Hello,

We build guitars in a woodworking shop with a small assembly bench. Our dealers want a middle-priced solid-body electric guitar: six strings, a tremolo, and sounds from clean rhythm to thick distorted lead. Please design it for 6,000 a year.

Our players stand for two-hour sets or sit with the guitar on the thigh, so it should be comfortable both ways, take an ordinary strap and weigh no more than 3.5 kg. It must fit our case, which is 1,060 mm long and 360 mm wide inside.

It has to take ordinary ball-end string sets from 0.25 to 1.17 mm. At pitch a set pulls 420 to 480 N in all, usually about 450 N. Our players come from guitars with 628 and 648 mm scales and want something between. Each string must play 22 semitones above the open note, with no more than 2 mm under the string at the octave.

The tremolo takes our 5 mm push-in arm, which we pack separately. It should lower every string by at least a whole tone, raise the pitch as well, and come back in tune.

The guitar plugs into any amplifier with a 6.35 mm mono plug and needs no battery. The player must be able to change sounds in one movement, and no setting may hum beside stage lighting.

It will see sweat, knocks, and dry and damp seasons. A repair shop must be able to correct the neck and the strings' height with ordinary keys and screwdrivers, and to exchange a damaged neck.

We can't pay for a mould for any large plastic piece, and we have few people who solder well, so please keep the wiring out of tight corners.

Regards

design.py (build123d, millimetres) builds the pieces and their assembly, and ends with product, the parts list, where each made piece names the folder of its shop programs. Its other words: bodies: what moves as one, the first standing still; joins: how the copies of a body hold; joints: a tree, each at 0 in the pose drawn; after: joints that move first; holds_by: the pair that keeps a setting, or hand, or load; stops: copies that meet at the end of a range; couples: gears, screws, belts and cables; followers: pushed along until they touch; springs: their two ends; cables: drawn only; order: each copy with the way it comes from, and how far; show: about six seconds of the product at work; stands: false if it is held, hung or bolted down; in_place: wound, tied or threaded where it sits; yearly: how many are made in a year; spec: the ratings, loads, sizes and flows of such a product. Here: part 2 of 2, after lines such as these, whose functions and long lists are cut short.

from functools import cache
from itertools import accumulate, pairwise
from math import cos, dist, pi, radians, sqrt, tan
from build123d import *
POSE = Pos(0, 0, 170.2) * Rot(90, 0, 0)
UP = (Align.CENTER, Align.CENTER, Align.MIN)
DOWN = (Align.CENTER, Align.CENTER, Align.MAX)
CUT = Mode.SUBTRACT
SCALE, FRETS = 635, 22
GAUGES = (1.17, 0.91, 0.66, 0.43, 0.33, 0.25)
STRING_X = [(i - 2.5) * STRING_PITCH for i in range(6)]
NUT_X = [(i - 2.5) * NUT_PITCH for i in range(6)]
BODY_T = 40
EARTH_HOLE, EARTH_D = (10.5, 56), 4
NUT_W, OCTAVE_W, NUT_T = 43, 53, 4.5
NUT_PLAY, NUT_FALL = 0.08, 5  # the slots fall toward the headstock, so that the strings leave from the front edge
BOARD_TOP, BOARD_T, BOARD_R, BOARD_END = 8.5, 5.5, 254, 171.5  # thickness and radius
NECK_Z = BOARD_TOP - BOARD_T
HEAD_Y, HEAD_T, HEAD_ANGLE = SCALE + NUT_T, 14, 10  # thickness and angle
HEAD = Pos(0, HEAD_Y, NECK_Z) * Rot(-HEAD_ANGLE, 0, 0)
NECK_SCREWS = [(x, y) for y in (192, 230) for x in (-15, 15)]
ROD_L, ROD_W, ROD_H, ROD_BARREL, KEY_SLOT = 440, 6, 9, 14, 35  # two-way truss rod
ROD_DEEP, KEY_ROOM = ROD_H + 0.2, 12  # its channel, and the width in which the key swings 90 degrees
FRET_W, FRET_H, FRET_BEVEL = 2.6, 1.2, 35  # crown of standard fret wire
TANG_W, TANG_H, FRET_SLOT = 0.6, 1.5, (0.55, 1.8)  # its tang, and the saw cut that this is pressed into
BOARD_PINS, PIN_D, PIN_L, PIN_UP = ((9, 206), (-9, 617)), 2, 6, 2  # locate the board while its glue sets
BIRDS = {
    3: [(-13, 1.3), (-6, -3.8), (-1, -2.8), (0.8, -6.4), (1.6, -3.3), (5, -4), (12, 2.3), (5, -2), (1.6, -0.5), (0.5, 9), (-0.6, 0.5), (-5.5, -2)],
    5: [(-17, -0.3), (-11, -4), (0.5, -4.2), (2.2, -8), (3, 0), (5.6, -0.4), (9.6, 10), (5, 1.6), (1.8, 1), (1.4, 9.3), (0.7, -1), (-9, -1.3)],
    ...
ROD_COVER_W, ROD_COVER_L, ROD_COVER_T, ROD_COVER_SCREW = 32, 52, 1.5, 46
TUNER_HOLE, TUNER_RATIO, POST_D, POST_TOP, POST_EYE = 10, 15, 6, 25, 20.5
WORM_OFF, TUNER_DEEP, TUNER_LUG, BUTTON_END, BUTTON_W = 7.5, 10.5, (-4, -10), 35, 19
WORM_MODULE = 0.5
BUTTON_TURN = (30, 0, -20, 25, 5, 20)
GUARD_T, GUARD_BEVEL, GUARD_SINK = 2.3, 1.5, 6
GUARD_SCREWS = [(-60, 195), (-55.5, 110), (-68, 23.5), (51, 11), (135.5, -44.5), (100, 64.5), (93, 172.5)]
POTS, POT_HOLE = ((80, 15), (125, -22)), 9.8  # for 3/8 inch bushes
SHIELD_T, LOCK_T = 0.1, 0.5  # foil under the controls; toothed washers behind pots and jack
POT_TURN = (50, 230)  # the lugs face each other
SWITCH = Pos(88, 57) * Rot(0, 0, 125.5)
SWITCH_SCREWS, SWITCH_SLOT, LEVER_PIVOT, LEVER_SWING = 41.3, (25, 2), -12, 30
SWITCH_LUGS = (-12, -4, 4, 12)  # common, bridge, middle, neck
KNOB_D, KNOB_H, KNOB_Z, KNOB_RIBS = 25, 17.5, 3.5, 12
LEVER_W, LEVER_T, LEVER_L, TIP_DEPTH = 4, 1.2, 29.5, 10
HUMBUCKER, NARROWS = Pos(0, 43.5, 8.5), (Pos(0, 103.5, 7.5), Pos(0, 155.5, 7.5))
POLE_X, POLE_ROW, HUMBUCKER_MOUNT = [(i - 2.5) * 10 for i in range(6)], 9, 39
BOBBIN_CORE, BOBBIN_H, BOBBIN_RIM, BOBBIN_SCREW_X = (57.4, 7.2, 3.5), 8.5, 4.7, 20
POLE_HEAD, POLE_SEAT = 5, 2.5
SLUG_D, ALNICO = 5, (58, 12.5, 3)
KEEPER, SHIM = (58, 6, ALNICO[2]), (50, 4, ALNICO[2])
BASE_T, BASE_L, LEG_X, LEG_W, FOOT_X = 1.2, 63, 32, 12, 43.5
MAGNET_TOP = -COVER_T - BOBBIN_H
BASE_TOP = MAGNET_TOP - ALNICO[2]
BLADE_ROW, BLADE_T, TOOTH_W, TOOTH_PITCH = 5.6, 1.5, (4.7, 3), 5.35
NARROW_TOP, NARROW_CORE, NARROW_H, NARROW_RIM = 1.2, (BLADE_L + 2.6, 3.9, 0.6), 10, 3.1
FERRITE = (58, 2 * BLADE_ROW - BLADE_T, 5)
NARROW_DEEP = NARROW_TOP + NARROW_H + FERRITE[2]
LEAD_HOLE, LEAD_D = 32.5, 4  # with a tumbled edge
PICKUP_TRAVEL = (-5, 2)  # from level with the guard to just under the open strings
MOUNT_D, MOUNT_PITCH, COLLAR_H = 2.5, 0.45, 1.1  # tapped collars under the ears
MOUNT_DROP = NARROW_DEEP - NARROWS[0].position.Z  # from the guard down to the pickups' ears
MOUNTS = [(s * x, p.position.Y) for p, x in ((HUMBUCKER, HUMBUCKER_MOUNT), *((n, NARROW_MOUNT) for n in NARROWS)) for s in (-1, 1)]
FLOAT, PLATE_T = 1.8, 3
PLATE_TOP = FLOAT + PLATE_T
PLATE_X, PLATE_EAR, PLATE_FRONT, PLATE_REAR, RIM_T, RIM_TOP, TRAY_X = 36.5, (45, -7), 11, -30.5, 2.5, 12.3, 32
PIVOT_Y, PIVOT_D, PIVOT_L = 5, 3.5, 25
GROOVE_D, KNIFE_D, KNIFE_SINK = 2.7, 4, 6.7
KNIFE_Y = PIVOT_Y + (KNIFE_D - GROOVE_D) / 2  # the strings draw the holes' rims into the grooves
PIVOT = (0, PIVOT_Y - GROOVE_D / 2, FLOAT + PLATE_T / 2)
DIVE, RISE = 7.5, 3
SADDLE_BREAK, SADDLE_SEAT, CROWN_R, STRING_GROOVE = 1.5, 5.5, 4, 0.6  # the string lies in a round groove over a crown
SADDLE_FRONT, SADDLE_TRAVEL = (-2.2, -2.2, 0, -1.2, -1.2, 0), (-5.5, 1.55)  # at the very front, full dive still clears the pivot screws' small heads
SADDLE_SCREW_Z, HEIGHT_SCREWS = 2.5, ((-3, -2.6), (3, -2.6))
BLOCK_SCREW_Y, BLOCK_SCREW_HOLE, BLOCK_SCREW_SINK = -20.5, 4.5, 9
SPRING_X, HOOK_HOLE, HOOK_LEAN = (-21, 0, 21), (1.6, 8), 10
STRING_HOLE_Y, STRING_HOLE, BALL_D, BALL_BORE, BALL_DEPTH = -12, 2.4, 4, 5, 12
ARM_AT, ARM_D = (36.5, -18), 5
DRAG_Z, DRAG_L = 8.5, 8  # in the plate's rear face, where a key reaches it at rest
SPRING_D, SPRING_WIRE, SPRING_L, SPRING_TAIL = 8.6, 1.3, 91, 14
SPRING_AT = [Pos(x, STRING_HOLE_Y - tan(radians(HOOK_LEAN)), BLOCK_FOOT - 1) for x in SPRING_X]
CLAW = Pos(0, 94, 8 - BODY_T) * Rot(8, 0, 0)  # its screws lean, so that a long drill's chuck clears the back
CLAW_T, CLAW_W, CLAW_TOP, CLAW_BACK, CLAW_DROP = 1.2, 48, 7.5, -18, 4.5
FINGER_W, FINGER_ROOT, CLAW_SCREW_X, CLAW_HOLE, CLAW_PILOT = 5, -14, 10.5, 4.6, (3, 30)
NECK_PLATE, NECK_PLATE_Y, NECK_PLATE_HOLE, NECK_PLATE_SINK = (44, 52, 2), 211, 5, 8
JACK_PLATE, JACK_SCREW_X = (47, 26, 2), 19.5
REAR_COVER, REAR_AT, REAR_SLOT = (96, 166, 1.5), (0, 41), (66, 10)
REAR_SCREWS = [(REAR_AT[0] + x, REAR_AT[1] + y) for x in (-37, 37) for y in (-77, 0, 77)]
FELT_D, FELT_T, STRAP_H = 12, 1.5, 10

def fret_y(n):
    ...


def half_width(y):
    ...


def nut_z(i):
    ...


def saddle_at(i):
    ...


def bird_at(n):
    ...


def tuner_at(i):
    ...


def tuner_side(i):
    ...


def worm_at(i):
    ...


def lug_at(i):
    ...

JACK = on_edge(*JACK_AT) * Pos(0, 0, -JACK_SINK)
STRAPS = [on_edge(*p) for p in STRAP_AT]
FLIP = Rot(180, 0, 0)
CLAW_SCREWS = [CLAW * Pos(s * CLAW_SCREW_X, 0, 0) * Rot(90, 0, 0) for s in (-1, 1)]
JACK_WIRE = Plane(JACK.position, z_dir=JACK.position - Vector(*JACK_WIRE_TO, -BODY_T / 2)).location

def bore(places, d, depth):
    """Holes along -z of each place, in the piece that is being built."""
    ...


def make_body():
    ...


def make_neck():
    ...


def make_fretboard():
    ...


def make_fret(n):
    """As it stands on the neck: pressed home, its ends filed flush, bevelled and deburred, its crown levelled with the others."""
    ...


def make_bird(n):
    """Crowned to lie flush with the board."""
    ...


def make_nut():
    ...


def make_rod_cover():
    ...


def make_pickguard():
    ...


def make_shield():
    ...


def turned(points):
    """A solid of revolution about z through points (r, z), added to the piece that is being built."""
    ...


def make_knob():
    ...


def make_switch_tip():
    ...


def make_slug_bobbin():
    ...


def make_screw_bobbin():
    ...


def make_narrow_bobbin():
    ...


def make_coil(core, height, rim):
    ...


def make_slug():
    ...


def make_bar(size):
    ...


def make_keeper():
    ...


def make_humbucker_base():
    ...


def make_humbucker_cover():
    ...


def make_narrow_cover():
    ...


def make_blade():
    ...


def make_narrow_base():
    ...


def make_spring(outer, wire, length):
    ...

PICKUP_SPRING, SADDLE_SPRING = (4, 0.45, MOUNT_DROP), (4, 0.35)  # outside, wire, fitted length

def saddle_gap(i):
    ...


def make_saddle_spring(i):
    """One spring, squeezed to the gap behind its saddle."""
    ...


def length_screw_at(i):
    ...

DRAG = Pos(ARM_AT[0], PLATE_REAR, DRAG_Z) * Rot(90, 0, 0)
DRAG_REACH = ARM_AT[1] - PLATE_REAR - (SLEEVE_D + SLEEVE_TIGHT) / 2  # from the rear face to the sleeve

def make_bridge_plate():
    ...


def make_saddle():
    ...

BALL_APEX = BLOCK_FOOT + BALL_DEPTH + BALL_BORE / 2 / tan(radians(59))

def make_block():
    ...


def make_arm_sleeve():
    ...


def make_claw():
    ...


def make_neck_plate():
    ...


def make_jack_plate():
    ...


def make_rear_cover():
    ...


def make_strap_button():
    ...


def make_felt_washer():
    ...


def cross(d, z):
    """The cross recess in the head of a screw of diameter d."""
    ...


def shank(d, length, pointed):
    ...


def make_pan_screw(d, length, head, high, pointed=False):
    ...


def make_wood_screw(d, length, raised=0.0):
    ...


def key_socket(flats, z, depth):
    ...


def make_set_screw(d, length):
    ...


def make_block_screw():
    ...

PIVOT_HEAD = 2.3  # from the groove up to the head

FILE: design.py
def make_pivot_screw():
    r, root = PIVOT_D / 2, GROOVE_D / 2
    with BuildPart() as screw:
        turned([*shank(PIVOT_D, PIVOT_L, True), (r, -PIVOT_HEAD - 0.8), (root, -PIVOT_HEAD - 0.2), (root, 0.2 - PIVOT_HEAD), (r, 0.8 - PIVOT_HEAD),
                (r, 0), (2.7, 0), (2.7, 2.6), (0, 2.6)])
        fillet(screw.edges().filter_by(GeomType.CIRCLE).sort_by(Axis.Z)[-1], 0.8)
        cross(PIVOT_D, 2.6)
    return screw.part

def make_pole_screw():
    with BuildPart() as screw:
        turned([*shank(3, 12, False), (1.5, 0), (POLE_HEAD / 2, 0), (POLE_HEAD / 2, 2.7), (2.1, 3.1), (0, 3.1)])
        with Locations((0, 0, 3.1)):
            Box(5, 0.7, 1, align=DOWN, mode=CUT)
    return screw.part


def make_ball_end():
    with BuildPart() as ball:
        Sphere(BALL_D / 2)
    return ball.part


def make_tuner_housing(side):
    lug = (TUNER_LUG[0], side * TUNER_LUG[1])
    with BuildPart() as housing:
        with BuildSketch(Plane.XY.offset(-TUNER_DEEP)):
            with Locations((0, side * WORM_OFF / 2)):
                RectangleRounded(16, WORM_OFF + 13, 5)
        extrude(amount=TUNER_DEEP)
        fillet(housing.faces().sort_by(Axis.Z)[0].edges(), 2.5)
        with Locations(Location((8.5, side * WORM_OFF, -TUNER_DEEP / 2), (0, 90, 0))):
            Cylinder(3.6, 9)
            Cylinder(2.05, 28, mode=CUT)
        with BuildSketch():
            SlotCenterPoint((lug[0] / 2, lug[1] / 2), lug, 6)
        extrude(amount=-2.5)
        bore([lug], 2.4, 2.5)
        Cylinder(TUNER_HOLE / 2 - 0.1, 6, align=UP)
        Cylinder(4, 7, align=UP, mode=CUT)
        Cylinder(POST_D / 2 + 0.05, 18, mode=CUT)
        with Locations((0, 0, -TUNER_DEEP / 2)):  # rooms of pinion and worm
            Cylinder(4.4, 2.7, mode=CUT)
            with Locations((0, side * WORM_OFF)):
                Cylinder(4.4, 6.5, rotation=(0, 90, 0), mode=CUT)
    return housing.part


def make_tuner_bushing():
    with BuildPart() as bushing:
        with BuildSketch(Plane.XY.offset(HEAD_T + 0.8)):
            RegularPolygon(5, 6, major_radius=False)
        extrude(amount=2.7)
        chamfer(bushing.faces().sort_by(Axis.Z)[-1].edges(), 0.4)
        turned([(0, 1.5), (4, 1.5), (4, HEAD_T), (7, HEAD_T), (7, HEAD_T + 0.8), (0, HEAD_T + 0.8)])
        Cylinder(POST_D / 2 + 0.05, 4 * HEAD_T, mode=CUT)
    return bushing.part


def make_tuner_post():
    r = POST_D / 2
    with BuildPart() as post:
        with BuildSketch(Plane.XZ):
            with BuildLine():
                Polyline((r, POST_EYE - 3), (r, -8.9), (0, -8.9), (0, POST_TOP), (r - 0.6, POST_TOP), (r, POST_TOP - 0.6), (r, POST_EYE + 3))
                ThreePointArc((r, POST_EYE + 3), (r - 0.7, POST_EYE), (r, POST_EYE - 3))
            make_face()
        revolve(axis=Axis.Z)
        with Locations(Location((0, 0, POST_EYE), (90, 0, 0))):
            Cylinder(0.9, 2 * POST_D, mode=CUT)
        with BuildSketch(Plane.XY.offset(-TUNER_DEEP / 2)):  # pinion
            m, pitch = WORM_MODULE, WORM_MODULE * TUNER_RATIO / 2
            with PolarLocations(pitch, TUNER_RATIO, start_angle=90):
                flank = [(-1.6 * m, 0.62 * m), (-0.4 * m, 0.7 * m), (0, 0.64 * m), (0.5 * m, 0.46 * m), (m, 0.2 * m)]
                Polygon(*[(u, -v) for u, v in flank], *reversed(flank), align=None)
        extrude(amount=1.25, both=True)
    return post.part


def worm():
    """One start, four turns, with a gap facing -y in the middle."""
    m, lead, pitch = WORM_MODULE, pi * WORM_MODULE, WORM_OFF - WORM_MODULE * TUNER_RATIO / 2
    half = lambda u: lead / 4 + u * tan(radians(20))
    gap = Face(Wire.make_polygon([(pitch + u, 0, s * half(u)) for u, s in ((-1.25 * m, -1), (1.2 * m, -1), (1.2 * m, 1), (-1.25 * m, 1))]))
    turn = Solid.sweep(gap, Edge.make_helix(lead, lead, pitch), is_frenet=True)
    with BuildPart() as part:
        Cylinder(pitch + m, 4 * lead)
        for k in range(-3, 3):
            add(Pos(0, 0, k * lead) * Rot(0, 0, -90) * turn, mode=CUT)
    return part.part


def make_tuner_button():
    w, end = BUTTON_W / 2, BUTTON_END
    with BuildPart() as button:
        with BuildSketch() as paddle:
            Polygon((end - 15, 1.5 - w), (end - 5, -w), (end, -w / 2), (end, w / 2), (end - 5, w), (end - 15, w - 1.5), align=None)
            fillet(paddle.vertices(), 2.5)
        extrude(amount=2.8, both=True)
        fillet(button.faces().filter_by(Plane.XY).edges(), 1.5)
        with Locations(Rot(0, 90, 0)):
            add(worm())
            with Locations((0, 0, -5.4)):  # shaft
                Cylinder(2, end - 2, align=UP)
            with Locations((0, 0, 13.1)):  # collar
                Cylinder(2.7, 8, align=UP)
    return button.part


ROD_AXIS = 3  # above the channel's floor


def make_rod_bar():
    start = ROD_BARREL + 0.3
    with BuildPart() as bar:
        with Locations((start, 0, ROD_H)):
            Box(ROD_L - start, ROD_W, 3, align=(Align.MIN, Align.CENTER, Align.MAX))
        with Locations((start + 5, 0), (ROD_L - 5, 0)):
            Box(10, ROD_W, ROD_H, align=UP)
        with Locations(Location((ROD_L / 2, 0, ROD_AXIS), (0, 90, 0))):
            Cylinder(2.53, ROD_L - 4, mode=CUT)
    return bar.part


def make_rod_screw():
    with BuildPart() as rod:
        turned([(0, 3 - ROD_L), (2.5, 3 - ROD_L), (2.5, -ROD_BARREL), (3.5, -ROD_BARREL), (3.5, 0), (0, 0)])
        key_socket(4, 0, 8)
    return rod.part


POT_LUGS = [(x, -21, -3.55) for x in (-7.5, 0, 7.5)]


def make_pot_body():
    with BuildPart() as body:  # its locating tab is broken off
        turned([(0, -10), (11.2, -10), (12, -9.2), (12, 0), (4.75, 0), (4.75, 9.5), (3.06, 9.5), (3.06, -1.5), (0, -1.5)])
        with Locations((0, -11, -2.6)):
            Box(21.5, 12, 1.4)
        with Locations(*[(x, y + 5, z) for x, y, z in POT_LUGS]):
            Box(2.2, 12, 0.5)
    return body.part


def make_pot_shaft():
    with BuildPart() as shaft:
        turned([(0, -1.4), (3, -1.4), (3, 18.5), (2.5, 19), (0, 19)])
        with Locations((0, 0, 15)):
            Box(1, 10, 8, mode=CUT)
            with PolarLocations(3, 18, start_angle=10):
                Box(0.5, 0.4, 8, mode=CUT)
    return shaft.part


def make_panel_nut():
    with BuildPart() as nut:  # 3/8 inch, 32 threads an inch, on its plain washer
        with BuildSketch(Plane.XY.offset(0.5)):
            RegularPolygon(6.35, 6, major_radius=False)
        extrude(amount=2)
        Cylinder(7.15, 0.5, align=UP)
        Cylinder(4.77, 10, mode=CUT)
    return nut.part


def make_lock_washer():
    with BuildPart() as washer:  # for 3/8 inch bushes; its twisted teeth are pressed flat
        with BuildSketch():
            Circle(7.5)
            Circle(4.85, mode=CUT)
            with PolarLocations(5.2, 12):
                Rectangle(2, 1, mode=CUT)
        extrude(amount=LOCK_T)
    return washer.part


def make_board_pin():
    with BuildPart() as pin:  # ISO 2338
        Cylinder(PIN_D / 2, PIN_L, align=UP)
        chamfer(pin.edges().filter_by(GeomType.CIRCLE), 0.2)
    return pin.part


def make_tremolo_spring():
    """The standard spring as fitted: a straight pin in the block's foot, a loop round the claw's finger."""
    r, loop = SPRING_WIRE / 2, (SPRING_D - SPRING_WIRE) / 2
    pin = Vector(0, 0, HOOK_HOLE[1] - 0.5).rotate(Axis.X, -HOOK_LEAN)
    with BuildPart() as spring:
        with BuildLine(mode=Mode.PRIVATE) as tail:
            FilletPolyline(pin, (0, 0, 0), (0, SPRING_TAIL + r, 0), radius=SPRING_WIRE)
        sweep(Face(Wire.make_circle(r, Plane(pin, z_dir=pin))), tail.line)
        with Locations(Pos(0, SPRING_TAIL) * Rot(-90, 0, 0)):
            add(make_spring(SPRING_D, SPRING_WIRE, SPRING_L - SPRING_TAIL - loop - 2))
        with Locations((0, SPRING_TAIL + 2 * r)):  # the first coil turns in to the tail
            Box(2 * loop, 3 * r, 3 * r)
        with Locations((0, SPRING_L - loop)):
            Torus(loop, r)
    return spring.part


def make_capacitor():
    with BuildPart() as capacitor:  # its leads reach the tone pot's wiper and case
        with Locations((0, -15.5, -12)):
            Box(5, 14, 8, align=DOWN)
        fillet(capacitor.edges(), 1)
        for y, top in ((-20.5, -3.8), (-10.5, -10)):
            with Locations((0, y, -12.5)):
                Cylinder(0.35, top + 12.5, align=UP)
    return capacitor.part


def make_switch_frame():
    reach = -LEVER_PIVOT * tan(radians(LEVER_SWING)) + LEVER_W / 2 / cos(radians(LEVER_SWING))
    with BuildPart() as frame:
        Box(49, 9, 1.6, align=DOWN)
        Box(34, 10, 27, align=DOWN)
        with Locations(*[(x, 0, -27) for x in SWITCH_LUGS]):
            Box(2.5, 0.6, 5, align=DOWN)
        Box(2 * reach + 0.04, LEVER_T + 0.2, 18, align=DOWN, mode=CUT)
        with Locations(Location((0, 0, LEVER_PIVOT), (90, 0, 0))):
            Cylinder(1.55, 8, mode=CUT)
        bore([(s * SWITCH_SCREWS / 2, 0) for s in (-1, 1)], 3, 1.6)
    return frame.part


def make_switch_lever():
    with BuildPart() as lever:
        with Locations((0, 0, -3)):
            Box(LEVER_W, LEVER_T, LEVER_L + 3, align=UP)
        with Locations(*[(s * LEVER_W / 2, 0, LEVER_L - z) for s in (-1, 1) for z in range(1, TIP_DEPTH - 2)]):  # teeth
            Box(0.55, 2 * LEVER_T, 0.55, rotation=(0, 45, 0), mode=CUT)
        Cylinder(1.5, 7.8, rotation=(90, 0, 0))
    return lever.part


JACK_TAGS = [(0, y, -29) for y in (6, -6)]  # tip, sleeve


def make_jack():
    with BuildPart() as jack:  # for a 6.35 mm mono plug
        Box(16, 19, 25, align=DOWN)
        chamfer(jack.edges().filter_by(Axis.Z), 1)
        Cylinder(4.75, 8, align=UP)
        bore([(0, 0, 8)], 6.45, 31)
        with Locations(*[(x, y, z + 1) for x, y, z in JACK_TAGS]):
            Box(2, 0.5, 6)
    return jack.part


# ---------------------------------------------------------------- assembly

SIX = range(6)
ROD = Pos(0, HEAD_Y, NECK_Z - ROD_DEEP) * Rot(0, 0, -90)
ROD_NUT = ROD * Pos(0, 0, ROD_AXIS) * Rot(0, -90, 0)
SWITCH_AT, JACK_BODY = SWITCH * Pos(0, 0, -SHIELD_T), JACK * Pos(0, 0, -LOCK_T)
LEVER = SWITCH_AT * Pos(0, 0, LEVER_PIVOT) * Rot(0, LEVER_SWING, 0)

POT_AT = [Pos(*p, -SHIELD_T - LOCK_T) * Rot(0, 0, turn) for p, turn in zip(POTS, POT_TURN)]
FRET_AT = [Pos(0, fret_y(n), BOARD_TOP) for n in range(FRETS + 1)]
ROWS = [n * Pos(0, s * BLADE_ROW) for n in NARROWS for s in (-1, 1)]
SCREW_ROW, SLUG_ROW = (HUMBUCKER * Pos(0, s * POLE_ROW, MAGNET_TOP) for s in (-1, 1))
BALL_Z = BALL_APEX - STRING_HOLE / 2 / tan(radians(59)) - sqrt(BALL_D**2 - STRING_HOLE**2) / 2
POST_TURN = [BUTTON_TURN[i] / TUNER_RATIO if i > 2 else 180 - (BUTTON_TURN[i] + 180) / TUNER_RATIO for i in SIX]  # in mesh with the worms
SADDLE_SEATS = [length_screw_at(i) * Pos(0, 0, -RIM_T) * FLIP for i in SIX]

if __name__ == "__main__":
    post, bushing, button = make_tuner_post(), make_tuner_bushing(), make_tuner_button()
    bass_housing, treble_housing = make_tuner_housing(-1), make_tuner_housing(1)
    small_screw, cover_screw = make_pan_screw(2.2, 9.5, 4.2, 1.83, True), make_pan_screw(2.9, 13, 5.5, 2.41, True)
    mount_screw, switch_screw = make_pan_screw(MOUNT_D, 20, 5, 2.1), make_pan_screw(3, 6, 5.6, 2.4)
    length_screw, claw_screw = make_pan_screw(3, 16, 5.6, 2.4), make_pan_screw(4.2, 45, 8, 3.49, True)
    guard_screw, neck_screw, strap_screw = make_wood_screw(3, 12, 0.8), make_wood_screw(4, 40), make_wood_screw(3.5, 30)
    pivot_screw, block_screw, pole_screw, height_screw = make_pivot_screw(), make_block_screw(), make_pole_screw(), make_set_screw(2.5, 6)
    saddle, ball, slug, blade = make_saddle(), make_ball_end(), make_slug(), make_blade()
    narrow_cover, narrow_base, narrow_bobbin, ferrite = make_narrow_cover(), make_narrow_base(), make_narrow_bobbin(), make_bar(FERRITE)
    wide_coil, narrow_coil = make_coil(BOBBIN_CORE, BOBBIN_H, BOBBIN_RIM), make_coil(NARROW_CORE, NARROW_H, NARROW_RIM)
    pickup_spring, tremolo_spring = make_spring(*PICKUP_SPRING), make_tremolo_spring()
    pot_body, pot_shaft, pot_nut, knob = make_pot_body(), make_pot_shaft(), make_panel_nut(), make_knob()
    strap_button, felt, lock_washer, board_pin = make_strap_button(), make_felt_washer(), make_lock_washer(), make_board_pin()
    assembly = Compound(children=[
        Pos() * make_body(),  # Body-1
        Pos() * make_neck(),  # Neck-1
        Pos() * make_fretboard(),  # Fretboard-1
        *[Pos(*p, NECK_Z + PIN_UP - PIN_L) * board_pin for p in BOARD_PINS],  # Board pin
        FRET_AT[1] * make_fret(1),  # Fret 01-1
        FRET_AT[2] * make_fret(2),  # Fret 02-1
        FRET_AT[3] * make_fret(3),  # Fret 03-1
        FRET_AT[4] * make_fret(4),  # Fret 04-1
        FRET_AT[5] * make_fret(5),  # Fret 05-1
        FRET_AT[6] * make_fret(6),  # Fret 06-1
        FRET_AT[7] * make_fret(7),  # Fret 07-1
        FRET_AT[8] * make_fret(8),  # Fret 08-1
        FRET_AT[9] * make_fret(9),  # Fret 09-1
        FRET_AT[10] * make_fret(10),  # Fret 10-1
        FRET_AT[11] * make_fret(11),  # Fret 11-1
        FRET_AT[12] * make_fret(12),  # Fret 12-1
        FRET_AT[13] * make_fret(13),  # Fret 13-1
        FRET_AT[14] * make_fret(14),  # Fret 14-1
        FRET_AT[15] * make_fret(15),  # Fret 15-1
        FRET_AT[16] * make_fret(16),  # Fret 16-1
        FRET_AT[17] * make_fret(17),  # Fret 17-1
        FRET_AT[18] * make_fret(18),  # Fret 18-1
        FRET_AT[19] * make_fret(19),  # Fret 19-1
        FRET_AT[20] * make_fret(20),  # Fret 20-1
        FRET_AT[21] * make_fret(21),  # Fret 21-1
        FRET_AT[22] * make_fret(22),  # Fret 22-1
        bird_at(3) * make_bird(3),  # Bird 03-1
        bird_at(5) * make_bird(5),  # Bird 05-1
        bird_at(7) * make_bird(7),  # Bird 07-1
        bird_at(9) * make_bird(9),  # Bird 09-1
        bird_at(12) * make_bird(12),  # Bird 12-1
        bird_at(15) * make_bird(15),  # Bird 15-1
        bird_at(17) * make_bird(17),  # Bird 17-1
        bird_at(19) * make_bird(19),  # Bird 19-1
        bird_at(21) * make_bird(21),  # Bird 21-1
        Pos(0, SCALE) * make_nut(),  # Nut-1
        ROD * make_rod_bar(),  # Truss rod bar-1
        ROD_NUT * make_rod_screw(),  # Truss rod screw-1
        HEAD * make_rod_cover(),  # Rod cover-1
        HEAD * Pos(0, ROD_COVER_SCREW, ROD_COVER_T) * small_screw,  # Rod cover screw-1
        *[tuner_at(i) * bass_housing for i in (0, 1, 2)],  # Bass tuner housing
        *[tuner_at(i) * treble_housing for i in (3, 4, 5)],  # Treble tuner housing
        *[tuner_at(i) * bushing for i in SIX],  # Tuner bushing
        *[tuner_at(i) * Rot(0, 0, POST_TURN[i]) * post for i in SIX],  # Tuner post
        *[worm_at(i) * Rot(BUTTON_TURN[i], 0, 0) * button for i in SIX],  # Tuner button
        *[lug_at(i) * Pos(0, 0, -2.5) * FLIP * small_screw for i in SIX],  # Tuner screw
        Pos(0, NECK_PLATE_Y, -BODY_T) * FLIP * make_neck_plate(),  # Neck plate-1
        *[Pos(*p, -BODY_T - NECK_PLATE[2]) * FLIP * neck_screw for p in NECK_SCREWS],  # Neck screw
        Pos() * make_pickguard(),  # Pickguard-1
        Pos(0, 0, -SHIELD_T) * make_shield(),  # Shield-1
        *[Pos(*p, GUARD_T) * guard_screw for p in GUARD_SCREWS],  # Guard screw
        HUMBUCKER * make_humbucker_cover(),  # Humbucker cover-1
        HUMBUCKER * make_humbucker_base(),  # Humbucker base-1
        SCREW_ROW * make_screw_bobbin(),  # Screw bobbin-1
        SLUG_ROW * make_slug_bobbin(),  # Slug bobbin-1
        *[row * wide_coil for row in (SCREW_ROW, SLUG_ROW)],  # Humbucker coil
        *[SCREW_ROW * Pos(x, 0, BOBBIN_H - POLE_SEAT) * pole_screw for x in POLE_X],  # Pole screw
        *[SLUG_ROW * Pos(x, 0, -ALNICO[2]) * slug for x in POLE_X],  # Slug
        SCREW_ROW * make_keeper(),  # Keeper-1
        SLUG_ROW * Pos(0, -(SLUG_D + ALNICO[1]) / 2) * make_bar(ALNICO),  # Alnico magnet-1
        SLUG_ROW * Pos(0, (SLUG_D + SHIM[1]) / 2) * make_bar(SHIM),  # Shim-1
        *[row * Pos(s * BOBBIN_SCREW_X, 0, -ALNICO[2] - BASE_T) * FLIP * small_screw for row in (SCREW_ROW, SLUG_ROW) for s in (-1, 1)],  # Bobbin screw
        *[n * narrow_cover for n in NARROWS],  # Narrow cover
        *[n * Pos(0, 0, -NARROW_DEEP - BASE_T) * narrow_base for n in NARROWS],  # Narrow base
        *[n * Pos(0, 0, -NARROW_TOP - NARROW_H) * ferrite for n in NARROWS],  # Ferrite magnet
        *[row * Pos(0, 0, -NARROW_TOP - NARROW_H) * narrow_bobbin for row in ROWS],  # Narrow bobbin
        *[row * Pos(0, 0, -NARROW_TOP - NARROW_H) * narrow_coil for row in ROWS],  # Narrow coil
        *[row * Pos(0, BLADE_T / 2) * Rot(90, 0, 0) * blade for row in ROWS],  # Blade
        *[Pos(*p, GUARD_T) * mount_screw for p in MOUNTS],  # Pickup screw
        *[Pos(*p, -MOUNT_DROP) * pickup_spring for p in MOUNTS],  # Pickup spring
        *[p * pot_body for p in POT_AT],  # Pot body
        *[p * pot_shaft for p in POT_AT],  # Pot shaft
        *[p * lock_washer for p in (*POT_AT, JACK_BODY)],  # Lock washer
        *[Pos(*p, GUARD_T) * pot_nut for p in POTS],  # Pot nut
        *[p * Pos(0, 0, KNOB_Z) * knob for p in POT_AT],  # Knob
        POT_AT[1] * make_capacitor(),  # Capacitor-1
        SWITCH_AT * make_switch_frame(),  # Switch frame-1
        LEVER * make_switch_lever(),  # Switch lever-1
        LEVER * Pos(0, 0, LEVER_L - TIP_DEPTH) * make_switch_tip(),  # Switch tip-1
        *[SWITCH * Pos(s * SWITCH_SCREWS / 2, 0, GUARD_T) * switch_screw for s in (-1, 1)],  # Switch screw
        JACK * make_jack_plate(),  # Jack plate-1
        JACK_BODY * make_jack(),  # Jack-1
        JACK * Pos(0, 0, JACK_PLATE[2]) * make_panel_nut(),  # Jack nut-1
        *[JACK * Pos(s * JACK_SCREW_X, 0, JACK_PLATE[2]) * cover_screw for s in (-1, 1)],  # Jack screw
        Pos() * make_bridge_plate(),  # Bridge plate-1
        Pos() * make_block(),  # Block-1
        *[Pos(x, BLOCK_SCREW_Y, PLATE_TOP) * block_screw for x in SPRING_X],  # Block screw
        Pos(*ARM_AT, RIM_TOP) * make_arm_sleeve(),  # Arm sleeve-1
        DRAG * Pos(0, 0, DRAG_L - DRAG_REACH) * make_set_screw(3, DRAG_L),  # Drag screw-1
        *[Pos(x, PIVOT_Y, PIVOT[2] + PIVOT_HEAD) * pivot_screw for x in STRING_X],  # Pivot screw
        *[saddle_at(i) * saddle for i in SIX],  # Saddle
        *[Pos(STRING_X[i] + x, SADDLE_FRONT[i] + y, PLATE_TOP + 6) * height_screw for i in SIX for x, y in HEIGHT_SCREWS],  # Height screw
        *[length_screw_at(i) * length_screw for i in SIX],  # Length screw
        *[SADDLE_SEATS[i] * make_saddle_spring(i) for i in (0, 1)],  # Saddle spring EA
        *[SADDLE_SEATS[i] * make_saddle_spring(i) for i in (3, 4)],  # Saddle spring GB
        *[SADDLE_SEATS[i] * make_saddle_spring(i) for i in (2, 5)],  # Saddle spring DE
        *[Pos(x, STRING_HOLE_Y, BALL_Z) * ball for x in STRING_X],  # Ball end
        CLAW * make_claw(),  # Claw-1
        *[p * claw_screw for p in CLAW_SCREWS],  # Claw screw
        *[p * tremolo_spring for p in SPRING_AT],  # Tremolo spring
        Pos(0, 0, -BODY_T - REAR_COVER[2]) * make_rear_cover(),  # Rear cover-1
        *[Pos(*p, -BODY_T - REAR_COVER[2]) * FLIP * cover_screw for p in REAR_SCREWS],  # Rear screw
        *[p * felt for p in STRAPS],  # Felt washer
        *[p * Pos(0, 0, FELT_T) * strap_button for p in STRAPS],  # Strap button
        *[p * Pos(0, 0, FELT_T + STRAP_H) * strap_screw for p in STRAPS],  # Strap screw
    ])
    assembly.location = POSE


def at(x, y=None, z=None):
    """A place or point of the guitar, in the room's axes."""
    return list((POSE * (x if isinstance(x, Location) else Pos(x) if y is None else Pos(x, y, z))).position)


def way(place, x=0, y=0, z=0):
    return [a - b for a, b in zip(at(place * Pos(x, y, z)), at(place))]


def some(name, *numbers):
    return [f"{name}-{n}" for n in numbers]


def every(name, count):
    return some(name, *range(1, count + 1))


def made(name, material, finish, **more):
    return {name: {"folder": name.lower().replace(" ", "_"), "material": material, "finish": finish, **more}}


def thread(male, d, pitch, a, b):
    return {"male": male, "d": d, "pitch": pitch, "from": a, "to": b}


def bought(name, what, material=None, finish="chrome", *threads, **more):
    return {name: {"bought": what, "finish": finish, **({"material": material} if material else {}), **({"threads": list(threads)} if threads else {}), **more}}


def put(copies, direction, travel, **more):
    return {"put": [copies] if isinstance(copies, str) else copies, "from": direction, "travel": travel, **more}


def wire(finish, *points, d=1.2, on=()):
    """A hook-up wire through points of the guitar; the first ones may ride on other bodies than the frame."""
    p = [Vector(at(q)) for q in points]
    ways = [list((b - a).normalized()) for a, b in zip(p[:1] + p, p[1:] + p[-1:])]
    return {"d": d, "finish": finish, "through": [[body, list(q), w] for body, q, w in zip([*on] + ["frame"] * len(p), p, ways)]}


def string(i):
    """From the ball end through the block, over saddle and nut, round the post and into its eye."""
    r, x, hand = GAUGES[i] / 2, STRING_X[i], -tuner_side(i)
    saddle_top = Vector(at(saddle_at(i) * Pos(0, -SADDLE_BREAK, SADDLE_SEAT + r)))
    ramp = saddle_at(i) * Pos(0, -SADDLE_BREAK, SADDLE_SEAT - CROWN_R) * Rot(40, 0, 0) * Pos(0, 0, CROWN_R + r)
    nut_front, nut_back = (Vector(at(NUT_X[i], SCALE + y, nut_z(i) + r - y * tan(radians(NUT_FALL)))) for y in (0, NUT_T))
    sweep = 360 + hand * (POST_TURN[i] - 90) % 180
    on_post = lambda turn, radius, z: tuner_at(i) * Rot(0, 0, 180 + hand * turn) * Pos(radius, 0, POST_EYE + z)
    wraps, eye = [on_post(k * sweep / 5, POST_D / 2 - 0.5 + r, (k / 5 - 1) * 2.8 * r) for k in range(5)], on_post(sweep, POST_D / 2 - 0.3, 0)
    along, to_post = list((nut_front - saddle_top).normalized()), list((Vector(at(wraps[0])) - nut_back).normalized())
    return {"d": GAUGES[i], "finish": "nickel", "through": [
        ["tremolo", at(x, STRING_HOLE_Y, BALL_Z + 2), FACE], ["tremolo", at(x, STRING_HOLE_Y + 0.5, FLOAT + 1), FACE],
        [f"saddle {i + 1}", at(ramp), way(ramp, y=1)], [f"saddle {i + 1}", list(saddle_top), along],
        ["frame", list(nut_front), along], ["frame", list(nut_back), to_post], ["frame", at(wraps[0]), to_post],
        *([f"post {i + 1}", at(p), way(p, y=hand)] for p in wraps[1:]),
        *([f"post {i + 1}", at(eye * Pos(-depth, 0)), way(eye, x=-1)] for depth in (0, POST_D))]}


def screened(route, core, screen, on=()):
    """A screened lead: its core runs inside its screen along the route. Each has points of its own before and after."""
    return [wire(finish, *before, *route, *after, d=d, on=[*on] * (len(before) + 1)) for finish, d, (before, after) in (("white plastic", 0.8, core), ("black plastic", 2.2, screen))]


def pickup_leads(n, place, coil, gap, tack):
    """The link between a pickup's coils, their start to the base, and the lead: screen from the base to the volume pot's case, core from the coils' end to the switch."""
    (x, row, z), on, lane = coil, [list(PICKUPS)[n - 1]], 2.5 * n
    base, under = place * Pos(tack), place * Pos(gap[0], -gap[1], tack[2] - BASE_T - 2)
    route = [under, *([(41 - lane, place.position.Y - 16, -17.5), (41 - lane, 72, -17.5)] if n > 1 else []), (46, 55 + lane, -17), (61, 55 + lane, -17), SWITCH * Pos(4 * n - 4, 13, -22)]
    return [wire("copper", place * Pos(-x, -row, z), place * Pos(-x - 0.6, 0, z), place * Pos(-x, row, z), d=0.6, on=3 * on),
            wire("copper", place * Pos(x, row, z), place * Pos(*gap, z - 3.5), base, d=0.6, on=3 * on),
            *screened(route, ([place * Pos(x, -row, z), place * Pos(gap[0], -gap[1], z - 3.5)], [SWITCH * Pos(SWITCH_LUGS[n], 7, -29), SWITCH_AT * Pos(SWITCH_LUGS[n], 0.5, -31)]),
                      ([base * Pos(0, 0, -BASE_T - 1.1)], [(83 - lane, 30, -17), POT_AT[0] * Pos(3 * n - 4, 6, -10)]), on)]


def pot_lug(pot, lug):
    return POT_AT[pot] * Pos(POT_LUGS[lug]) * Pos(0, 0, -0.25)


def jack_lead():
    """Core from the tip to the volume pot's wiper, screen from the sleeve to its case."""
    tip, sleeve = ([JACK_BODY * Pos(tag), JACK_BODY * Pos(9.5, tag[1], -27)] for tag in JACK_TAGS)
    route = [JACK * Pos(10.3, 0, -17), JACK_WIRE * Pos(0, 0, -26), JACK_WIRE * Pos(0, 0, -74), (116, -14, -26), (100, 0, -18)]
    return screened(route, (tip, [pot_lug(0, 1)]), (sleeve, [POT_AT[0] * Pos(0, -8, -14), POT_AT[0] * Pos(0, -4, -10)]))


def narrow_steps(n):
    rows = (2 * n - 1, 2 * n)
    return {"group": f"narrow pickup {n}", "steps": [
        {"put": [f"Narrow base-{n}"]}, put(f"Ferrite magnet-{n}", FACE, 20), put(some("Blade", *rows), FACE, 30),
        *(step for k in rows for step in (
            {"group": f"narrow coil {k}", "steps": [{"put": [f"Narrow bobbin-{k}"]}, {"put": [f"Narrow coil-{k}"], "in_place": "wound"}]}, put(f"@narrow coil {k}", FACE, 30))),
        put(f"Narrow cover-{n}", FACE, 30)]}


FACE, BACK, NUTWARD, TAILWARD = [0, -1, 0], [0, 1, 0], [0, 0, 1], [0, 0, -1]
HEAD_FACE, HEAD_BACK = way(HEAD, z=1), way(HEAD, z=-1)
FRET_COPIES, BIRD_COPIES = [f"Fret {n:02}-1" for n in range(1, FRETS + 1)], [f"Bird {n:02}-1" for n in BIRDS]
HOUSINGS = every("Bass tuner housing", 3) + every("Treble tuner housing", 3)
SADDLE_SPRINGS = [f"Saddle spring {n}" for n in ("EA-1", "EA-2", "DE-1", "GB-1", "GB-2", "DE-2")]
TREMOLO = ["Bridge plate-1", "Block-1", *every("Block screw", 3), "Arm sleeve-1", "Drag screw-1"]

PICKUPS = {
    "bridge pickup": [f"{name}-1" for name in ("Humbucker cover", "Humbucker base", "Screw bobbin", "Slug bobbin", "Keeper", "Alnico magnet", "Shim")]
    + every("Humbucker coil", 2) + every("Pole screw", 6) + every("Slug", 6) + every("Bobbin screw", 4),
    **{pickup: [f"{name}-{n}" for name in ("Narrow cover", "Narrow base", "Ferrite magnet")]
       + [f"{name}-{k}" for name in ("Narrow bobbin", "Narrow coil", "Blade") for k in (2 * n - 1, 2 * n)] for n, pickup in ((1, "middle pickup"), (2, "neck pickup"))}}
HUNG = [pickup for pickup in PICKUPS for side in range(2)]  # on each pickup screw
LOWEST, HIGHEST = (360 * z / MOUNT_PITCH for z in PICKUP_TRAVEL)
BRIDGE = TREMOLO + every("Saddle", 6) + every("Height screw", 12) + every("Length screw", 6) + SADDLE_SPRINGS
TUNER, TRUSS = "guitar tuning machine 15:1, sealed, post 25", "double-acting truss rod 440 mm with a 4 mm hexagon socket"
POT, SELECTOR = "guitar potentiometer 500k log, 24 mm, 6 mm splined shaft, 3/8 in bush", "five-way blade selector switch with detents"
SOCKET, FRET_WIRE = "guitar output jack socket 6.35 mm, mono", f"radiused fret wire, crown {FRET_W} x {FRET_H}, barbed tang {TANG_W}"

product = {
    "name": "Solid-body electric guitar with tremolo",
    "yearly": 6000,
    "stands": False,
    "pieces": {
        **made("Body", "basswood", "#f1eff4 paint"), **made("Neck", "maple", "maple"), **made("Fretboard", "rosewood", "rosewood"),
        **{k: v for c in BIRD_COPIES for k, v in made(c[:-2], "acrylic", "#dcd8dc plastic").items()},
        **made("Nut", "PPS-GF40", "black plastic"), **made("Rod cover", "ABS", "black plastic"), **made("Rear cover", "ABS", "black plastic"),
        **made("Pickguard", "ABS", "#17161d plastic"), **made("Knob", "PC", "#26263a plastic"), **made("Switch tip", "ABS", "black plastic"),
        **made("Humbucker cover", "nickel silver", "chrome"), **made("Humbucker base", "nickel silver", "nickel silver"),
        **made("Screw bobbin", "PC", "black plastic"), **made("Slug bobbin", "PC", "black plastic"), **made("Narrow bobbin", "PC", "black plastic"),
        **made("Slug", "cold-heading steel C10C", "nickel"), **made("Keeper", "mild steel S235", "nickel"), **made("Shim", "maple", "maple"),
        **made("Narrow cover", "ABS", "black plastic"), **made("Narrow base", "brass C260", "brass"), **made("Blade", "steel DC01", "nickel"),
        **made("Bridge plate", "alloy steel 42CrMo4", "chrome"), **made("Block", "mild steel S235", "zinc steel"), **made("Saddle", "zinc", "chrome"),
        **made("Arm sleeve", "acetal (POM)", "black plastic"), **made("Claw", "steel DC01", "nickel"),
        **made("Shield", "aluminium 1050-H14", "aluminium"), **made("Pickup spring", "stainless steel 304", "stainless steel"),
        **{k: v for c in SADDLE_SPRINGS for k, v in made(c[:-2], "stainless steel 304", "stainless steel").items()},
        **made("Neck plate", "steel DC01", "chrome"), **made("Jack plate", "steel DC01", "chrome"),
        **made("Strap button", "brass C360", "chrome"), **made("Felt washer", "felt", "black felt"),
        # all frets come off one coil of standard wire; they are nipped off long, and trimmed once they are in the neck
        **{k: v for n, c in enumerate(FRET_COPIES, 1) for k, v in bought(c[:-2], f"{FRET_WIRE}, {2 * half_width(fret_y(n)):.1f} long", "nickel silver", "nickel").items()},
        **bought("Truss rod bar", TRUSS, "steel", "steel"),
        **bought("Truss rod screw", TRUSS, "steel", "black steel"),
        **bought("Bass tuner housing", TUNER, "zinc alloy", "chrome", thread(False, 8, 0.75, [0, 0, 6], [0, 0, 0])),
        **bought("Treble tuner housing", TUNER, "zinc alloy", "chrome", thread(False, 8, 0.75, [0, 0, 6], [0, 0, 0])),
        **bought("Tuner bushing", TUNER, "brass", "chrome", thread(True, 8, 0.75, [0, 0, 1.5], [0, 0, HEAD_T])),
        **bought("Tuner post", TUNER, "steel"), **bought("Tuner button", TUNER, "zinc alloy"),
        **bought("Pot body", POT, "zinc steel", "zinc steel", thread(True, 9.5, 0.794, [0, 0, 1], [0, 0, 9.5]), grams=20),
        **bought("Pot shaft", POT, "aluminium", "aluminium"),
        **bought("Pot nut", POT, "brass", "nickel", thread(False, 9.5, 0.794, [0, 0, 0], [0, 0, 2.5])),
        **bought("Switch frame", SELECTOR, "zinc steel", "zinc steel", *(thread(False, 3, 0.5, [s * SWITCH_SCREWS / 2, 0, 0], [s * SWITCH_SCREWS / 2, 0, -1.6]) for s in (-1, 1)), grams=18),
        **bought("Switch lever", SELECTOR, "steel", "nickel"),
        **bought("Jack", SOCKET, "PA6-GF30", "nickel", thread(True, 9.5, 0.794, [0, 0, 0], [0, 0, 8]), grams=7),
        **bought("Jack nut", SOCKET, "brass", "nickel", thread(False, 9.5, 0.794, [0, 0, 0], [0, 0, 2.5])),
        **bought("Lock washer", "internal tooth lock washer 3/8 in, 9.7 x 15 x 0.5", "spring steel", "zinc steel"),
        **bought("Capacitor", "film capacitor 33 nF 100 V", "polyester", "green plastic", grams=1),
        **bought("Humbucker coil", "enamelled copper wire 0.063 mm, 5000 turns, 3.7 kilohm", "copper", "copper", grams=19),
        **bought("Narrow coil", "enamelled copper wire 0.056 mm, 4200 turns, 3.8 kilohm", "copper", "copper", grams=12),
        **bought("Alnico magnet", "alnico 5 bar magnet 58 x 12.5 x 3", "alnico", "grey steel", grams=16),
        **bought("Ferrite magnet", "ferrite bar magnet 58 x 9.7 x 5", "ferrite", "dark grey", grams=13),
        **bought("Pole screw", "slotted fillister pole screw M3 x 12", "steel", "chrome", thread(True, 3, -0.5, [0, 0, 0], [0, 0, -12])),
        **bought("Pivot screw", "hardened knife-edge tremolo screw 3.5 x 25, head 5.4 across", "hardened steel", "chrome", thread(True, PIVOT_D, -1.6, [0, 0, -5], [0, 0, -PIVOT_L])),
        **bought("Guard screw", "raised countersunk wood screw DIN 7995 3 x 12", "steel", "chrome", thread(True, 3, -1.35, [0, 0, -1.5], [0, 0, -12])),
        **bought("Tremolo spring", "guitar tremolo tension spring (extension spring with a loop and a pin), zinc plated, 8.6 x 1.3, 36 coils, free length 71, 2.1 N/mm", "spring steel", "zinc steel", grams=9),
        **bought("Board pin", "ISO2338 2x6", None, "steel"), **bought("Ball end", "ball end of a guitar string", "brass", "brass"),
        **bought("Rod cover screw", "TAPPING 2.2x9.5"), **bought("Tuner screw", "TAPPING 2.2x9.5"), **bought("Bobbin screw", "TAPPING 2.2x9.5"),
        **bought("Jack screw", "TAPPING 2.9x13"), **bought("Rear screw", "TAPPING 2.9x13"), **bought("Claw screw", "TAPPING 4.2x45"),
        **bought("Neck screw", "WOOD 4x40"), **bought("Strap screw", "WOOD 3.5x30"),
        **bought("Pickup screw", "ISO7045 M2.5x20"), **bought("Switch screw", "ISO7045 M3x6"), **bought("Length screw", "ISO7045 M3x16"),
        **bought("Block screw", "ISO10642 M4x10"), **bought("Drag screw", "ISO4026 M3x8"), **bought("Height screw", "ISO4026 M2.5x6", None, "blackened steel")},
    "bodies": {
        "frame": ["Body-1"],
        "tremolo": TREMOLO + every("Ball end", 6),
        **{f"saddle {n}": [f"Saddle-{n}", *some("Height screw", 2 * n - 1, 2 * n)] for n in range(1, 7)},
        **{f"length screw {n}": [f"Length screw-{n}"] for n in range(1, 7)},
        **PICKUPS, **{f"pickup screw {n}": [f"Pickup screw-{n}"] for n in range(1, 7)},
        **{f"button {n}": [f"Tuner button-{n}"] for n in range(1, 7)}, **{f"post {n}": [f"Tuner post-{n}"] for n in range(1, 7)},
        "volume": ["Pot shaft-1", "Knob-1"], "tone": ["Pot shaft-2", "Knob-2"], "selector": ["Switch lever-1", "Switch tip-1"], "truss rod": ["Truss rod screw-1"]},
    "joins": [
        ["Fretboard-1", "Neck-1", "glue"], ["Nut-1", "Neck-1", "glue"], ["Shield-1", "Pickguard-1", "glue"],
        *([pin, wood, "press"] for pin in every("Board pin", 2) for wood in ("Neck-1", "Fretboard-1")),
        *([c, "Fretboard-1", "glue"] for c in FRET_COPIES + BIRD_COPIES),  # a fret holds by its barbed tang, pressed into the narrower slot; the glue only beds it
        *([c, "Alnico magnet-1", "magnet"] for c in every("Slug", 6)),  # they stand in the bobbin, between base and cover
        # all three pickups are then dipped in wax, which fixes coils, bobbins, slugs and leads; the wax is left out
        ["Humbucker coil-1", "Screw bobbin-1", "linked"], ["Humbucker coil-2", "Slug bobbin-1", "linked"],
        ["Humbucker cover-1", "Humbucker base-1", "solder"],  # a tack of soft solder on each long side
        *([f"Narrow coil-{k}", f"Narrow bobbin-{k}", "linked"] for k in range(1, 5)),
        *([f"Blade-{k}", f"Ferrite magnet-{(k + 1) // 2}", "magnet"] for k in range(1, 5)),
        *([f"{part}-{n}", f"Narrow base-{n}", "glue"] for n in (1, 2) for part in ("Ferrite magnet", "Narrow cover")),
        ["Capacitor-1", "Pot body-2", "solder"],
        ["Knob-1", "Pot shaft-1", "press"], ["Knob-2", "Pot shaft-2", "press"], ["Switch tip-1", "Switch lever-1", "press"],
        ["Arm sleeve-1", "Block-1", "press"]],
    "joints": [
        # the load is the strings' 450 N, which the three springs balance; a hand on the arm tips it
        {"name": "dive", "type": "hinge", "on": "frame", "moves": "tremolo", "at": at(PIVOT), "axis": [-1, 0, 0], "range": [-RISE, DIVE], "holds_by": "load"},
        *({"name": f"intonation {i + 1}", "type": "slide", "on": "tremolo", "moves": f"saddle {i + 1}", "at": at(saddle_at(i)), "axis": NUTWARD,
           "range": [y - SADDLE_FRONT[i] for y in SADDLE_TRAVEL]} for i in SIX),
        *({"name": f"length screw {i + 1}", "type": "screw", "pitch": 0.5, "on": f"saddle {i + 1}", "moves": f"length screw {i + 1}", "at": at(length_screw_at(i)), "axis": NUTWARD,
           "range": [-720 * (y - SADDLE_FRONT[i]) for y in reversed(SADDLE_TRAVEL)]} for i in SIX),
        *({"name": f"{HUNG[k]} height", "type": "slide", "on": "frame", "moves": HUNG[k], "at": at(0, MOUNTS[k][1], 0), "axis": FACE, "range": list(PICKUP_TRAVEL)} for k in (0, 2, 4)),
        *({"name": f"pickup screw {k + 1}", "type": "screw", "pitch": MOUNT_PITCH, "on": HUNG[k], "moves": f"pickup screw {k + 1}", "at": at(*p, 0), "axis": BACK,
           **({"range": [LOWEST, 0]} if k % 2 else {"range": [LOWEST, HIGHEST], "after": {f"pickup screw {k + 2}": LOWEST}})} for k, p in enumerate(MOUNTS)),
        *({"name": f"tune {i + 1}", "type": "hinge", "on": "frame", "moves": f"button {i + 1}", "at": at(worm_at(i)), "axis": way(worm_at(i), x=1)} for i in SIX),
        *({"name": f"wind {i + 1}", "type": "hinge", "on": "frame", "moves": f"post {i + 1}", "at": at(tuner_at(i)), "axis": HEAD_FACE,
           "holds_by": [f"Tuner post-{i + 1}", HOUSINGS[i]]} for i in SIX),
        *({"name": name, "type": "hinge", "on": "frame", "moves": name, "at": at(place), "axis": BACK, "range": [-300, 0]} for name, place in zip(("volume", "tone"), POT_AT)),
        {"name": "select", "type": "hinge", "on": "frame", "moves": "selector", "at": at(LEVER), "axis": way(SWITCH, y=-1), "range": [0, 2 * LEVER_SWING],
         "holds_by": ["Switch lever-1", "Switch frame-1"]},
        {"name": "relief", "type": "hinge", "on": "frame", "moves": "truss rod", "at": at(ROD_NUT), "axis": NUTWARD, "range": [-720, 720]}],
    "stops": [{"joint": "dive", "at": DIVE, "between": ["Block-1", "Body-1"]}, {"joint": "dive", "at": -RISE, "between": ["Bridge plate-1", "Body-1"]}],
    "followers": [{"joint": f"intonation {n}", "between": [f"Length screw-{n}", "Bridge plate-1"], "toward": 1} for n in range(1, 7)]
    + [{"joint": f"{HUNG[n]} height", "between": [f"Pickup screw-{n}", "Pickguard-1"], "toward": -1} for n in (1, 3, 5)],
    "couples": [{"follows": f"wind {n}", "drive": f"tune {n}", "ratio": tuner_side(n - 1) / TUNER_RATIO, "between": [f"Tuner post-{n}", f"Tuner button-{n}"]}
                for n in range(1, 7)],
    "springs": [
        *({"copy": f"Tremolo spring-{k + 1}", "from": ["tremolo", at(p)], "to": ["frame", at(p * Pos(0, SPRING_L))]} for k, p in enumerate(SPRING_AT)),
        *({"copy": SADDLE_SPRINGS[i], "from": ["tremolo", at(SADDLE_SEATS[i])], "to": [f"saddle {i + 1}", at(SADDLE_SEATS[i] * Pos(0, 0, saddle_gap(i)))]} for i in SIX),
        *({"copy": f"Pickup spring-{k + 1}", "from": [HUNG[k], at(*p, -MOUNT_DROP)], "to": ["frame", at(*p, 0)]} for k, p in enumerate(MOUNTS))],
    "cables": [
        *(string(i) for i in SIX),
        *pickup_leads(1, HUMBUCKER, (33, POLE_ROW, -5), (33, 15), (30, 16, BASE_TOP)),
        *(lead for n in (2, 3) for lead in pickup_leads(n, NARROWS[n - 2], (33, 3.5, -8), (LEAD_HOLE + 0.7, 0.6), (32, 5, -NARROW_DEEP))),
        wire("white plastic", SWITCH_AT * Pos(SWITCH_LUGS[0], 0.5, -31), (97, 25, -22), pot_lug(0, 2)),  # switch to volume
        wire("white plastic", pot_lug(0, 2), (106, 2, -8), pot_lug(1, 0)),  # volume to tone
        wire("black plastic", pot_lug(0, 0), POT_AT[0] * Pos(-7.5, -15, -12), POT_AT[0] * Pos(-5, -6, -10)),  # cold end of the track to the case
        wire("black plastic", POT_AT[0] * Pos(4, -6, -10), POT_AT[0] * Pos(8, -29, -14), POT_AT[1] * Pos(-6, -5, -10)),  # case to case
        *jack_lead(),
        wire("black plastic", CLAW * Pos(CLAW_SCREW_X, -10, CLAW_TOP - CLAW_T), (CLAW_SCREW_X, 72, -30), (*EARTH_HOLE, -24.5), (*EARTH_HOLE, -17.5), (28, 54, -15.5), (44, 54, -15.5),
             (63, 54, -15.5), (72, 28, -15), POT_AT[0] * Pos(-4, 2, -10))],  # earths the strings
    "order": [
        {"group": "neck", "steps": [
            {"put": ["Neck-1"]}, put(["Truss rod bar-1", "Truss rod screw-1"], FACE, 20), put(every("Board pin", 2), FACE, 10),
            {"group": "board", "steps": [{"put": ["Fretboard-1"]}, put(BIRD_COPIES, FACE, 10)]},
            # the board is glued bare, and fine-sanded with its birds; the frets are pressed in, trimmed, levelled and dressed; the oil comes last
            put("@board", FACE, 20), put(FRET_COPIES, FACE, 10), put("Nut-1", FACE, 20),
            *(put([HOUSINGS[i], f"Tuner post-{i + 1}", f"Tuner button-{i + 1}"], HEAD_BACK, 40) for i in SIX),
            put(every("Tuner bushing", 6), HEAD_FACE, 30), put(every("Tuner screw", 6), HEAD_BACK, 20),
            put("Rod cover-1", HEAD_FACE, 20), put("Rod cover screw-1", HEAD_FACE, 20)]},
        {"group": "humbucker", "steps": [
            {"put": ["Humbucker base-1"]}, put("Keeper-1", FACE, 20), put("Alnico magnet-1", FACE, 20), put("Shim-1", FACE, 20),
            {"group": "screw coil", "steps": [{"put": ["Screw bobbin-1"]}, {"put": ["Humbucker coil-1"], "in_place": "wound"}]}, put("@screw coil", FACE, 20),
            {"group": "slug coil", "steps": [{"put": ["Slug bobbin-1"]}, {"put": ["Humbucker coil-2"], "in_place": "wound"}]},
            put("@slug coil", FACE, 20), put(every("Bobbin screw", 4), BACK, 20), put(every("Slug", 6), FACE, 20),
            put(every("Pole screw", 6), FACE, 20), put("Humbucker cover-1", FACE, 20)]},
        narrow_steps(1), narrow_steps(2),
        {"group": "guard", "steps": [
            {"put": ["Pickguard-1"]}, put("Shield-1", BACK, 10), put(every("Pickup screw", 6), FACE, 20), put(every("Pickup spring", 6), BACK, 20),
            put("@humbucker", BACK, 30), put("@narrow pickup 1", BACK, 30), put("@narrow pickup 2", BACK, 30),
            put(every("Lock washer", 2), BACK, 10), *(put([f"Pot body-{n}", f"Pot shaft-{n}"], BACK, 30) for n in (1, 2)), put(every("Pot nut", 2), FACE, 30), put("Capacitor-1", BACK, 20),
            put(["Switch frame-1", "Switch lever-1"], way(LEVER, z=-1), 40), put(every("Switch screw", 2), FACE, 20),
            put(every("Knob", 2), FACE, 30), put("Switch tip-1", way(LEVER, z=1), 20)]},
        {"group": "jack", "steps": [{"put": ["Jack-1"]}, *(put(c, way(JACK, z=1), 20) for c in ("Lock washer-3", "Jack plate-1", "Jack nut-1"))]},
        {"group": "bridge", "steps": [
            {"put": ["Block-1"]}, put("Bridge plate-1", FACE, 20), put(every("Block screw", 3), FACE, 20), put("Arm sleeve-1", FACE, 40), put("Drag screw-1", TAILWARD, 20),
            put(SADDLE_SPRINGS, FACE, 20), *(put(c, FACE, 20) for c in every("Saddle", 6)), put(every("Length screw", 6), TAILWARD, 30), put(every("Height screw", 12), FACE, 20)]},
        {"put": ["Body-1"]},
        # the jack's and the claw's wires are fed through their holes before the guard is screwed down
        put("@guard", FACE, 60), put(every("Guard screw", 7), FACE, 20), put("@jack", way(JACK, z=1), 50), put(every("Jack screw", 2), way(JACK, z=1), 20),
        put("@neck", FACE, 60), put("Neck plate-1", BACK, 20), put(every("Neck screw", 4), BACK, 60),
        put("@bridge", FACE, 60), put(every("Pivot screw", 6), FACE, 40, aside={c: [0, 0, PIVOT_Y - KNIFE_Y] for c in BRIDGE}),
        put("Claw-1", BACK, 30), put(every("Claw screw", 2), way(CLAW, y=-1), 46), put(every("Tremolo spring", 3), BACK, 30),
        *(put(f"{name}-{n + 1}", way(STRAPS[n], z=1), 40) for n in (0, 1) for name in ("Felt washer", "Strap button", "Strap screw")),
        put(every("Ball end", 6), BACK, 40), put("Rear cover-1", BACK, 20), put(every("Rear screw", 6), BACK, 20)],
    "show": [
        {"move": {"tune 1": 360, "tune 6": 360}, "seconds": 1.5}, {"move": {"select": 2 * LEVER_SWING}, "seconds": 1},
        {"move": {"volume": -200, "tone": -120}, "seconds": 1}, {"move": {"dive": DIVE}, "seconds": 1},
        {"move": {"dive": -RISE}, "seconds": 1}, {"move": {"dive": 0}, "seconds": 0.5}],
    "spec": {"size": [325, None, 965], "grams": 3300},
}
